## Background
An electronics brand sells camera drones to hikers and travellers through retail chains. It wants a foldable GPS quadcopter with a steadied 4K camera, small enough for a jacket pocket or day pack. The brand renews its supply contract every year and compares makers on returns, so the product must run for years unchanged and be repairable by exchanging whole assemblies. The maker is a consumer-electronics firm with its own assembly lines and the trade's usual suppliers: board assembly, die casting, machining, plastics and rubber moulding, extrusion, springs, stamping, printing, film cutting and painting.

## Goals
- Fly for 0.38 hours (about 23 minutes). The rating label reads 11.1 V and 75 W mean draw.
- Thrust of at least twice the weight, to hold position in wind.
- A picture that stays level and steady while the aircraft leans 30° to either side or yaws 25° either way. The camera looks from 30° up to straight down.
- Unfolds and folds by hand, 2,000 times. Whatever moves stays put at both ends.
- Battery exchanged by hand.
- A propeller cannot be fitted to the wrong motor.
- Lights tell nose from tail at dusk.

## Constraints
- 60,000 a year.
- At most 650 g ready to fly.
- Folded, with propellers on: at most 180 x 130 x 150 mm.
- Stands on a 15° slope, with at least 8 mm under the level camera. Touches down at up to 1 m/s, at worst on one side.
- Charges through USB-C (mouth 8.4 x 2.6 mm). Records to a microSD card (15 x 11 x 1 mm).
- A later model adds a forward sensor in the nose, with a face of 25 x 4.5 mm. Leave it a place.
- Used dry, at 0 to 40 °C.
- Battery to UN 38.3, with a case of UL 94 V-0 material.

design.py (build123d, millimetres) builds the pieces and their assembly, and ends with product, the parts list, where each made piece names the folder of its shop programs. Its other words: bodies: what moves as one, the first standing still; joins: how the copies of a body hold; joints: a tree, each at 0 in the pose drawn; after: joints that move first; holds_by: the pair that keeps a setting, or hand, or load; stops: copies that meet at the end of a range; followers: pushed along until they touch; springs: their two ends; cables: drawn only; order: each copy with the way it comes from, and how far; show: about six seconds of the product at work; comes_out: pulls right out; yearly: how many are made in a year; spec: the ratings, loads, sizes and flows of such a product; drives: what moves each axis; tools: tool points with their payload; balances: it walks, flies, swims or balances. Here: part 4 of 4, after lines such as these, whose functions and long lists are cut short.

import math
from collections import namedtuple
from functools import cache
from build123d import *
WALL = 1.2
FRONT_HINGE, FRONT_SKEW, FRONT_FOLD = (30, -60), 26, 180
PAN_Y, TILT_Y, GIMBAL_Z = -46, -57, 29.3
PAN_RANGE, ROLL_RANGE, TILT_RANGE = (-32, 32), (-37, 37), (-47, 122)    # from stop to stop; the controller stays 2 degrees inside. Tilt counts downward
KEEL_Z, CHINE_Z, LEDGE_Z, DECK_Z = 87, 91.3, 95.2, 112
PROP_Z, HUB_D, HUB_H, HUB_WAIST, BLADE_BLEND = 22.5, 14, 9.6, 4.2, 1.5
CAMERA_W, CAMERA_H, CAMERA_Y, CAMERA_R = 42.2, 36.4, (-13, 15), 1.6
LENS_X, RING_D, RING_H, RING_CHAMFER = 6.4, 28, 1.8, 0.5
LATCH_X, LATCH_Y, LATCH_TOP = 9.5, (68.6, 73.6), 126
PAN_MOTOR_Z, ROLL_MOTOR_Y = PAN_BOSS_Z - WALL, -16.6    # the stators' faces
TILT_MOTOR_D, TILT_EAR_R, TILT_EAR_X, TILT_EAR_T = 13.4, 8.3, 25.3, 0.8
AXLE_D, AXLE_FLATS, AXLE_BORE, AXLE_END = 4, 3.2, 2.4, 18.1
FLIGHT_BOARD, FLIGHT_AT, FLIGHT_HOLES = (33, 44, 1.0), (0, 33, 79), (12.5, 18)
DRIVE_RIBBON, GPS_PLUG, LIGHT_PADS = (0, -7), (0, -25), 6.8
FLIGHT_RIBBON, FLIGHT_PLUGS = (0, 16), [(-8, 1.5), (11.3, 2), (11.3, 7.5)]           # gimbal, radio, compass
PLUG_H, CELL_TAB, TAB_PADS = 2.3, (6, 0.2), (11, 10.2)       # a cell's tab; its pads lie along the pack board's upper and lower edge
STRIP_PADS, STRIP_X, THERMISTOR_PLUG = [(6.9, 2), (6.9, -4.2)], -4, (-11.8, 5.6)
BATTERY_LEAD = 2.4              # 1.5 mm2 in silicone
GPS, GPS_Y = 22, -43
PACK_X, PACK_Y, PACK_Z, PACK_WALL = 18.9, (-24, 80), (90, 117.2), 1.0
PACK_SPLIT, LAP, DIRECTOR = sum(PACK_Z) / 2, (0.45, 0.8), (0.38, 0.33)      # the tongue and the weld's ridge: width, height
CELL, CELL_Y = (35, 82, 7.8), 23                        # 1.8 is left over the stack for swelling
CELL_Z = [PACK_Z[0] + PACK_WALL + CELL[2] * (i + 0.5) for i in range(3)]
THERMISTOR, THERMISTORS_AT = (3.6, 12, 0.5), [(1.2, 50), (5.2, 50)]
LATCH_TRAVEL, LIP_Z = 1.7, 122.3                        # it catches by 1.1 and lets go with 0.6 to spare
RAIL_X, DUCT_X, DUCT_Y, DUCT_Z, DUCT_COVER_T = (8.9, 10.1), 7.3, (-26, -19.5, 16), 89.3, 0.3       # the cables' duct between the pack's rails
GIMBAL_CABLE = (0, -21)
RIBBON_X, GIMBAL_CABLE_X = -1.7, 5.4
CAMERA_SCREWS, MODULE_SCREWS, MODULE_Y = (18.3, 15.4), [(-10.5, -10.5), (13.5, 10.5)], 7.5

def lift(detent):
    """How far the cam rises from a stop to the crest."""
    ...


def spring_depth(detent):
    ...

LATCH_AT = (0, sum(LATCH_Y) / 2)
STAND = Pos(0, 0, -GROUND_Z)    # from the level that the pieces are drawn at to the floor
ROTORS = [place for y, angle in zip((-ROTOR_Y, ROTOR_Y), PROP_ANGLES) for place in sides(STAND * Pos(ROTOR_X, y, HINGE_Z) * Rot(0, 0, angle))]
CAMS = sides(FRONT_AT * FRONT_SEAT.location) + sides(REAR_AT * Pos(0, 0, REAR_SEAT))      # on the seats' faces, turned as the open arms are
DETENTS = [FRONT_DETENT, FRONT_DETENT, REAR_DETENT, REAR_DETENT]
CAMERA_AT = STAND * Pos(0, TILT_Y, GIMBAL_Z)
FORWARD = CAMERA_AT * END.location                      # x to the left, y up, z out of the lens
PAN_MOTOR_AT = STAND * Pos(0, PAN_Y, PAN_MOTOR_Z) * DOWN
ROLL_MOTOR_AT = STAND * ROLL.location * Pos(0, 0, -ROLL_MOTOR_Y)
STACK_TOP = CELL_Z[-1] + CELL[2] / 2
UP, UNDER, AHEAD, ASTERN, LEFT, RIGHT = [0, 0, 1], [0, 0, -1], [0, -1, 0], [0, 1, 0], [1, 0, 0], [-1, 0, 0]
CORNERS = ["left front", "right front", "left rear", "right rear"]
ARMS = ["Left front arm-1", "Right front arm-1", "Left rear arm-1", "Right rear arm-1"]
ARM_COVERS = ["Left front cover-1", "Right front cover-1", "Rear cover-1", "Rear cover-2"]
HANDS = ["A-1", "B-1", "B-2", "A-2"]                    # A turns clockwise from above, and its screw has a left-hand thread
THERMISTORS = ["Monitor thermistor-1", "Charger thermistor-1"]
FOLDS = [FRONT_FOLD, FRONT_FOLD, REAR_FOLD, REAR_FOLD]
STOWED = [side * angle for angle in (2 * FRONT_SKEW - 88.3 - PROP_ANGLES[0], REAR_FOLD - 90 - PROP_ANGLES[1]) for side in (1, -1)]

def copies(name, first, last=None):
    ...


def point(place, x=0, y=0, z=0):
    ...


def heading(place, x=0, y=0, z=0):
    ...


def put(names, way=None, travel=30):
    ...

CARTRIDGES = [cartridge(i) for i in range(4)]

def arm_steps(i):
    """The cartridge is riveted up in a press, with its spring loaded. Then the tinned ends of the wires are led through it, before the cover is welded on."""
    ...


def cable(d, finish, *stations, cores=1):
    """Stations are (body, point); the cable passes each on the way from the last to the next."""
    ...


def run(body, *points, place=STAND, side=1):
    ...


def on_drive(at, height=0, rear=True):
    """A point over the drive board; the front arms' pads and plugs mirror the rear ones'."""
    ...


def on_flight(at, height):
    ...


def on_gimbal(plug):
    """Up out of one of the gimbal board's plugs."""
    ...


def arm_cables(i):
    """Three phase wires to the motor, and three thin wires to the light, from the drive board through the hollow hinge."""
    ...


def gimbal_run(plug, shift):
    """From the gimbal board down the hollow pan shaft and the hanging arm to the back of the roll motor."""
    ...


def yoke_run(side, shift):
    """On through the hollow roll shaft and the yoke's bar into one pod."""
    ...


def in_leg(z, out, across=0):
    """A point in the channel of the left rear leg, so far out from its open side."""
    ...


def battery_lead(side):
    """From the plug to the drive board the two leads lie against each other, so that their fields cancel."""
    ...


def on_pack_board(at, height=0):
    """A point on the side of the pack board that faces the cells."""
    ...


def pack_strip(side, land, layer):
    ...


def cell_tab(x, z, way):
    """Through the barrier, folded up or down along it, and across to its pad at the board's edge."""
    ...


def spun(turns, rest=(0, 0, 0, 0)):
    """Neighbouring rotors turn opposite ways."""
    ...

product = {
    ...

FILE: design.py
    "joins": [
        ["Spine panel-1", "Top cover-1", "glue"], ["Nose bezel-1", "Lower shell-1", "glue"], ["Nose window-1", "Nose bezel-1", "glue"],
        ["GPS module-1", "Upper frame-1", "glue"], ["Radio module-1", "Lower shell-1", "glue"], ["Aerial-1", "Left skid-1", "glue"], ["Aerial-2", "Right skid-1", "glue"],
        ["Compass-1", "Left skid-1", "glue"], ["Duct cover-1", "Lower shell-1", "glue"], *[[each.rivet, each.seat, "stake"] for each in CARTRIDGES],
        # The arms are closed ultrasonically; a spare comes whole, with its motor and light.
        *[[cover, arm, "weld"] for cover, arm in zip(ARM_COVERS, ARMS)], *[[f"Light lens-{i + 1}", ARM_COVERS[i], "glue"] for i in range(2)],
        *[[ball, f"{plate} damper plate-1", "snap"] for ball in copies("Damper ball", 4) for plate in ("Upper", "Lower")],
        *[[grommet, "Flight board-1", "snap"] for grommet in copies("Grommet", 4)],
        ["Idler outer ring-1", "Yoke-1", "glue"], ["Idler axle-1", "Camera back-1", "glue"], ["Axle bush-1", "Idler axle-1", "glue"],
        ["Stop pin-1", "Camera back-1", "glue"], ["Memory card-1", "Camera module-1", "snap"],
        ["Lens ring-1", "Camera front-1", "glue"], ["Lens mask-1", "Camera front-1", "glue"], ["Lens glass-1", "Lens mask-1", "glue"],
        ["Heat spreader-1", "Camera back-1", "glue"], ["Thermal pad-1", "Heat spreader-1", "glue"],
        ["Pack lid-1", "Pack tray-1", "weld"], ["Pack head-1", "Pack lid-1", "weld"], ["Cell-1", "Pack tray-1", "glue"], ["Cell-2", "Cell-1", "glue"], ["Cell-3", "Cell-2", "glue"],
        *[[barrier, "Cell-2", "glue"] for barrier in copies("Cell barrier", 2)], *[[film, "Cell-3", "glue"] for film in THERMISTORS],
    ],
    "joints": [
        # From either side of half the fold a cartridge drives its arm home and presses it onto the stop. It lets go to a finger: it is no lock.
        *[{"name": f"{corner} fold", "type": "hinge", "on": "frame", "moves": f"{corner} arm", "at": point(CAMS[i]), "axis": heading(CAMS[i], z=2 * (i % 2) - 1),
           "range": [0, FOLDS[i]], "holds_by": [CARTRIDGES[i].cam, CARTRIDGES[i].seat],
           "after": {**{f"{CORNERS[k]} rotor": STOWED[k] for k in {i % 2, i}}, **({f"{CORNERS[i - 2]} fold": FRONT_FOLD} if i > 1 else {})}} for i, corner in enumerate(CORNERS)],
        *[{"name": f"{corner} detent", "type": "slide", "on": f"{corner} arm", "moves": f"{corner} cam", "at": point(CAMS[i]), "axis": heading(CAMS[i], z=-1),
           "range": [0, lift(DETENTS[i])]} for i, corner in enumerate(CORNERS)],
        *[{"name": f"{corner} rotor", "type": "hinge", "on": f"{corner} arm", "moves": f"{corner} rotor", "at": point(ROTORS[i], z=PROP_Z), "axis": UP} for i, corner in enumerate(CORNERS)],
        {"name": "pan", "type": "hinge", "on": "frame", "moves": "pan arm", "at": point(PAN_MOTOR_AT), "axis": UP, "range": list(PAN_RANGE)},
        {"name": "roll", "type": "hinge", "on": "pan arm", "moves": "yoke", "at": point(ROLL_MOTOR_AT), "axis": ASTERN, "range": list(ROLL_RANGE)},
        {"name": "tilt", "type": "hinge", "on": "yoke", "moves": "camera", "at": point(CAMERA_AT), "axis": LEFT, "range": list(TILT_RANGE)},
        {"name": "pack", "type": "slide", "on": "frame", "moves": "pack", "at": point(STAND, 0, CELL_Y, PACK_SPLIT), "axis": ASTERN, "range": [0, 110], "comes_out": True,
         "after": {"latch": LATCH_TRAVEL}, "holds_by": ["Pack latch-1", "Top cover-1"]},
        {"name": "latch", "type": "slide", "on": "pack", "moves": "latch", "at": point(STAND, *LATCH_AT, LATCH_TOP), "axis": UNDER, "range": [0, LATCH_TRAVEL]},
    ],
    "stops": [
        *[{"joint": f"{corner} fold", "at": at, "between": [ARMS[i], "Lower shell-1"]} for i, corner in enumerate(CORNERS) for at in (0, FOLDS[i])],
        *[{"joint": joint, "at": at, "between": pair} for joint, ends, pair in (("pan", PAN_RANGE, ["Pan arm-1", "Lower damper plate-1"]), ("roll", ROLL_RANGE, ["Yoke-1", "Pan arm-1"]),
                                                                                ("tilt", TILT_RANGE, ["Stop pin-1", "Yoke-1"])) for at in ends],
        {"joint": "latch", "at": 0, "between": ["Pack latch-1", "Pack head-1"]}, {"joint": "latch", "at": LATCH_TRAVEL, "between": ["Pack latch-1", "Pack lid-1"]},
        {"joint": "pack", "at": 0, "between": ["Pack socket-1", "Bay plug-1"]},
    ],
    "followers": [{"joint": f"{corner} detent", "between": [CARTRIDGES[i].cam, CARTRIDGES[i].seat], "toward": -1} for i, corner in enumerate(CORNERS)],
    "springs": [
        *[{"copy": each.spring, "from": ["frame", point(at, z=-spring_depth(detent))], "to": [f"{corner} cam", point(at, z=detent.fitted - spring_depth(detent))]}
          for corner, each, at, detent in zip(CORNERS, CARTRIDGES, CAMS, DETENTS)],
        {"copy": "Latch spring-1", "from": ["pack", point(STAND, *LATCH_AT, PACK_Z[1])], "to": ["latch", point(STAND, *LATCH_AT, LATCH_TOP - WALL)]},
    ],
    # Rotors: 1500 KV is 6.4 mN m an ampere, 4 A rated and 6 A peak. Each hovers at 8,800 rpm on 17 W, and gives 3.1 N at 13,500 rpm.
    # Gimbal: windings of 10 ohms, rated at 0.7 W. No stage is more than 0.2 mN m out of balance.
    "drives": [
        *[{"joint": f"{corner} rotor", "by": [f"Motor stator {HANDS[i]}", f"Motor bell {HANDS[i]}"], "rated": 0.023, "peak": 0.036, "speed": 81000}
          for i, corner in enumerate(CORNERS)],
        {"joint": "pan", "by": ["Gimbal stator-1", "Gimbal rotor-1"], "rated": 0.004, "peak": 0.0075, "speed": 100},
        {"joint": "roll", "by": ["Gimbal stator-2", "Gimbal rotor-2"], "rated": 0.004, "peak": 0.0075, "speed": 100},
        {"joint": "tilt", "by": ["Tilt stator-1", "Tilt rotor-1"], "rated": 0.0017, "peak": 0.0033, "speed": 100},
    ],
    "tools": [{"on": "Camera front-1", "at": point(FORWARD, LENS_X, 0, -CAMERA_Y[0]), "payload_kg": 0}],
    # Rails.  VBAT 11.1 V, 6.8 A mean and 24 A peak: cells, pack board (25 A fuse, protection, power switch), socket, plug, 1.5 mm2 leads, drive board.
    #         From there a 2 A fuse feeds five ways of the ribbon, 0.5 A each.
    #         5 V, 1.5 A mean and 3 A peak: step-down converter on the flight board, for radio, receiver, camera, gimbal and lights.
    #         3.3 V: a regulator on the drive, flight, gimbal and pack boards.  Charging: USB-C 5 V 1.5 A into the pack board's step-up charger, 12.6 V 0.5 A,
    #         which returns through the protection's switches and shunt; a P-channel MOSFET in the charge switch's gate line lets it block the charger.
    #         Monitor and charger each have a thermistor on the cells.
    # Rotor motors: on the drive board a controller, a gate driver and six 5 milliohm MOSFETs for each, by the phase bundle in its arm. The four bridges lose
    #         0.3 W in hover, 0.8 W at the rated 4 A and 1.9 W at 6 A. Each returns its speed and faults on its throttle line.
    # Lights: two MOSFETs on the drive board, by the thin bundle beside the phases. The rear boards have a diode at each long edge; one faces the arm's window.
    # Pan, roll and tilt motors and their Hall sensors: gimbal board U2 to U4, 1.3 A for the motors' 0.5 A, each by its own bundle;
    #         four pins a pole bring the board its 2 A.
    # Camera and its inertial sensor: by a bundle of six through the pan, roll and idler shafts. Gyroscope and barometer: on the flight board.
    # Receiver: four wires to the drive board, and on in the ribbon. Compass: four wires from the flight board down the left rear leg.
    # Stop: the gate drivers have their supply only while the flight board holds the run line high, and a radio command drops it.
    #         The pack's button wakes the pack, and opens its power switch again.
    # A lead that passes a hollow shaft or rivet has its plug at the board only; its other end is threaded bare, and soldered at the motor, camera or light.
    "cables": [
        *[c for i in range(4) for c in arm_cables(i)],
        cable(BATTERY_LEAD, "red rubber", *battery_lead(-1)), cable(BATTERY_LEAD, "black rubber", *battery_lead(1)),
        cable(1.0, "white plastic", *run("frame", (4, GPS_Y + GPS / 2, 115.6), (4, -30.5, 120), (3.4, -24, 125.2), (1, -18.5, 126.1), on_drive(GPS_PLUG, PLUG_H)), cores=4),
        # The ribbon is a printed flex, 10.5 wide and cut to its way, with its contacts on opposite faces at its two ends; it is drawn by its thickness
        cable(0.3, "#b9772a plastic", *run("frame", on_drive((0, DRIVE_RIBBON[1] - 4.4), 1), (-2, -9, 124.2), (-7.5, -15, 125.4), (-9.5, -21.5, 124.8), (-9.5, -26.5, 119), (-9.5, -27, 112),
                                           (-9, -31.5, 107), (RIBBON_X, -32, 94), (RIBBON_X, -28, 89), *[(RIBBON_X, y, 88.8) for y in (-24, -20, 1, 4)], (RIBBON_X, 7.5, 86.5), (-1, 9, 81.5),
                                           on_flight((0, FLIGHT_RIBBON[1] + 4.4), 1)), cores=20),
        # The gimbal's cable lies flat beside it, under the duct's cover.
        cable(0.8, "black rubber", *run("frame", on_flight(FLIGHT_PLUGS[0], PLUG_H), (-7.2, 28, 82.5), (-1, 19, 82.5), (4, 13, 84),
                                        *[(GIMBAL_CABLE_X, y, z) for y, z in ((9, 87), (5.4, DUCT_Z - 0.55), (2, DUCT_Z - 0.55), (-14, DUCT_Z - 0.55), (-17.8, DUCT_Z - 0.55))],
                                        (3, -20.5, 87), (0.8, GIMBAL_CABLE[1], 84.6)) + on_gimbal(0)[::-1], cores=12),
        cable(1.2, "black rubber", *run("frame", on_flight(FLIGHT_PLUGS[1], PLUG_H), (8.5, 28.5, 82.6), (6.5, 21, 82.7), (6.5, 19.3, KEEL_Z - 1)), cores=6),
        *[cable(1.1, "black rubber", *run("frame", (7, FLIGHT_AT[1] + 12, 84.4), (13, 44.4, 82.3), (16.4, 43.9, 80.1), (17.6, 42.6, 78.9), (19.5, 41, 78.6), in_leg(78.3, 2, 0.7), in_leg(76, 4.6, 0.7),
                                          in_leg(70, 5, 0.7), in_leg(65, 5.5, 0.5), in_leg(61, 6.6), side=side), cores=2) for side in (1, -1)],
        cable(1.0, "white plastic", *run("frame", on_flight(FLIGHT_PLUGS[2], PLUG_H), (12.5, 28, 82.5), (14, 33.5, 82), (16.4, 35.8, 80.1), (17.6, 37.6, 78.9), (19.5, 39.5, 78.6), in_leg(78.3, 2, -0.8), in_leg(76, 4, -0.8),
                                         in_leg(70, 3.5, -0.8), in_leg(62, 2.5, -0.8), in_leg(50, 1.5), in_leg(37, 0.8), in_leg(32.5, 0.8), in_leg(29, 4)), cores=4),
        cable(1.0, "white plastic", *on_gimbal(1), *run("frame", (-4, -38, 81), (-2.6, -42.5, 81), (-1.6, PAN_Y + 1.2, 80.2), (-1.5, PAN_Y + 0.8, PAN_MOTOR_Z + 0.1)), cores=7),
        cable(0.8, "white plastic", *gimbal_run(2, 0), *run("pan arm", (1.4, -14.4, GIMBAL_Z + 2), (1.2, ROLL_MOTOR_Y + 0.1, GIMBAL_Z + 1.2)), cores=7),
        cable(0.8, "white plastic", *gimbal_run(3, -0.85), *yoke_run(-1, -0.7), *run("yoke", (-24.6, 11, 2), (-24.2, TILT_MOTOR_D / 2, 0), place=CAMERA_AT), cores=7),
        cable(1.0, "black rubber", *gimbal_run(4, 0.85), *yoke_run(1, 0.6), *run("yoke", (27.6, 8, 1.5), (28.4, 2.4, 0), place=CAMERA_AT),
              *run("camera", (26.2, 0, 0), (22, 0, 0), (AXLE_END - 0.3, 0, 0), (15.4, 2.6, 0), (15, MODULE_Y - 1.2, 0), place=CAMERA_AT), cores=6),
        # Inside the pack the main leads are copper strips in polyimide, 5 wide, one on the other over the cells. Plus is on the right, as on the plug and the drive board.
        pack_strip(-1, STRIP_PADS[0], 0), pack_strip(1, STRIP_PADS[1], 1),
        # Tabs of one potential share a pad: the lowest and the highest go to a pad of their own, and those between the cells in pairs.
        *[cell_tab(side * TAB_PADS[0], z, way) for side, ways in ((1, (-1, 1, 1)), (-1, (-1, -1, 1))) for z, way in zip(CELL_Z, ways)],

        *[cable(0.5, "white plastic", *run("pack", (x, y + THERMISTOR[1] / 2, STACK_TOP + 0.3), (x, 63.5, STACK_TOP + 0.4), (x, 66, STACK_TOP - 1.5), (6.5, 66.2, 109 + x / 6),
                                           on_pack_board(THERMISTOR_PLUG, PLUG_H)), cores=2) for x, y in THERMISTORS_AT],
    ],
    "order": [
        put("Lower shell-1"),
        # The gimbal is built from its board downward, and its leads are threaded on through each shaft as that is fitted.
        {"group": "gimbal", "steps": [
            put("Pan arm-1"), put(["Gimbal stator-1", "Gimbal rotor-1"], UP), put(copies("Rotor screw", 2), UNDER, 12),
            put("Lower damper plate-1", UP), put(copies("Stator screw", 3), UP), put("Gimbal board-1", UP), put(copies("Gimbal board screw", 2), UP),
            {"group": "yoke", "steps": [put("Yoke-1"), put(["Gimbal stator-2", "Gimbal rotor-2"], ASTERN), put(copies("Rotor screw", 3, 4), AHEAD)]},
            put("@yoke", AHEAD, 50), put(copies("Stator screw", 4, 6), ASTERN), put("Pan arm cover-1", ASTERN), put(copies("Pan cover screw", 3), ASTERN),
            {"group": "camera back", "steps": [put("Camera back-1"), put("Heat spreader-1", AHEAD), put("Thermal pad-1", AHEAD)]},
            put("@camera back", AHEAD, 40), put(["Tilt stator-1", "Tilt rotor-1"], RIGHT), put(copies("Tilt screw", 2), RIGHT),
            put("Shaft screw-1", LEFT, 55), put(["Idler outer ring-1", "Idler inner ring-1"], LEFT), put("Idler axle-1", LEFT), put("Axle bush-1", LEFT), put("Stop pin-1", LEFT),
            {"group": "camera front", "steps": [
                put("Camera front-1"), put("Camera module-1", ASTERN), put(copies("Camera screw", 2), ASTERN),
                put("Lens ring-1", AHEAD), put("Lens mask-1", AHEAD), put("Lens glass-1", AHEAD)]},
            put("@camera front", AHEAD, 40), put(copies("Camera screw", 3, 6), ASTERN, 40), put("Memory card-1", UNDER, 20),
            put("Yoke cover-1", LEFT), put(copies("Yoke screw", 2), LEFT), put("Yoke cover-2", RIGHT), put(copies("Yoke screw", 3, 4), RIGHT),
            put(copies("Damper ball", 4), UP), put("Upper damper plate-1", UP), put(copies("Drop screw", 3), UP)]},
        put("@gimbal", UNDER), put(copies("Floor screw", 4), UP), put("Radio module-1", UNDER),
        {"group": "belly", "steps": [
            put("Belly cover-1"), {"group": "flight board", "steps": [put("Flight board-1"), put(copies("Grommet", 4), UP)]},
            put("@flight board", UP), put(copies("Flight board screw", 4), UP)]},
        {"group": "left skid", "steps": [put("Left skid-1"), put(["Aerial-1", "Compass-1"], RIGHT)]}, {"put": ["@left skid"], "path": [[0, 0, -2], [30, 0, 0]]},
        {"group": "right skid", "steps": [put("Right skid-1"), put("Aerial-2", LEFT)]}, {"put": ["@right skid"], "path": [[0, 0, -2], [-30, 0, 0]]}, put(copies("Skid screw", 8), UP),
        put("@belly", UNDER), put(copies("Floor screw", 5, 8), UP), put("Duct cover-1", UP),
        put("Bay plug-1", UP), put(copies("Plug screw", 2), UP), put(copies("Pivot shim", 2), UP),
        *[step for i, corner in enumerate(CORNERS) for step in (arm_steps(i), put("@" + corner, UP, 40))],
        put(copies("Pivot shim", 3, 4), UP), put("Upper frame-1", UP), put(copies("Frame screw", 10), UP), put("Drive board-1", UP), put(copies("Drive board screw", 4), UP), put("GPS module-1", UP),
        {"group": "pack", "steps": [
            # Tabs and strips are soldered on the bench, at the board's free edges; stack, board and socket then go into the tray together.
            {"group": "stack", "steps": [put("Cell-1"), put("Cell-2", UP), put("Cell-3", UP), put("Cell barrier-1", AHEAD), put("Cell barrier-2", ASTERN), put(THERMISTORS, UP)]},
            put("Pack tray-1"), put(["@stack", "Pack board-1", "Pack socket-1"], UP), put("Pack button-1", UP),
            put("Pack lid-1", UP), put("Latch spring-1", UP), put("Pack latch-1", UP), put("Pack head-1", UP)]},
        put("@pack", ASTERN, 110), put("Top cover-1", UP), put(copies("Cover screw", 4), UP), put("Spine panel-1", UP),
        put("Nose bezel-1", AHEAD), put("Nose window-1", AHEAD),
        put([f"Propeller {kind}" for kind in HANDS], UP), put([f"Propeller screw {kind}" for kind in HANDS], UP),
    ],
    "show": [
        *[{"move": {**spun(2 * k + 2), **aim}, "seconds": 1.0, "steady": True}
          for k, aim in enumerate([{"pan": 28, "tilt": 20}, {"pan": -28, "tilt": 90}, {"pan": 0, "roll": 30, "tilt": -30}, {"roll": -30, "tilt": 0}])],
        {"move": {**spun(9, STOWED), "roll": 0}, "seconds": 0.8},
        *[{"move": {f"{CORNERS[i]} fold": FOLDS[i] for i in arms}, "seconds": 1.0} for arms in ((0, 1), (2, 3))],
    ],
    "spec": {"size": [None, None, 139], "grams": 550, "volts": 11.1, "watts": 75, "run_hours": 0.38,
             "loads": [{"on": f"Motor stator {kind}", "newtons": 3.2, "way": UP} for kind in HANDS]},
}
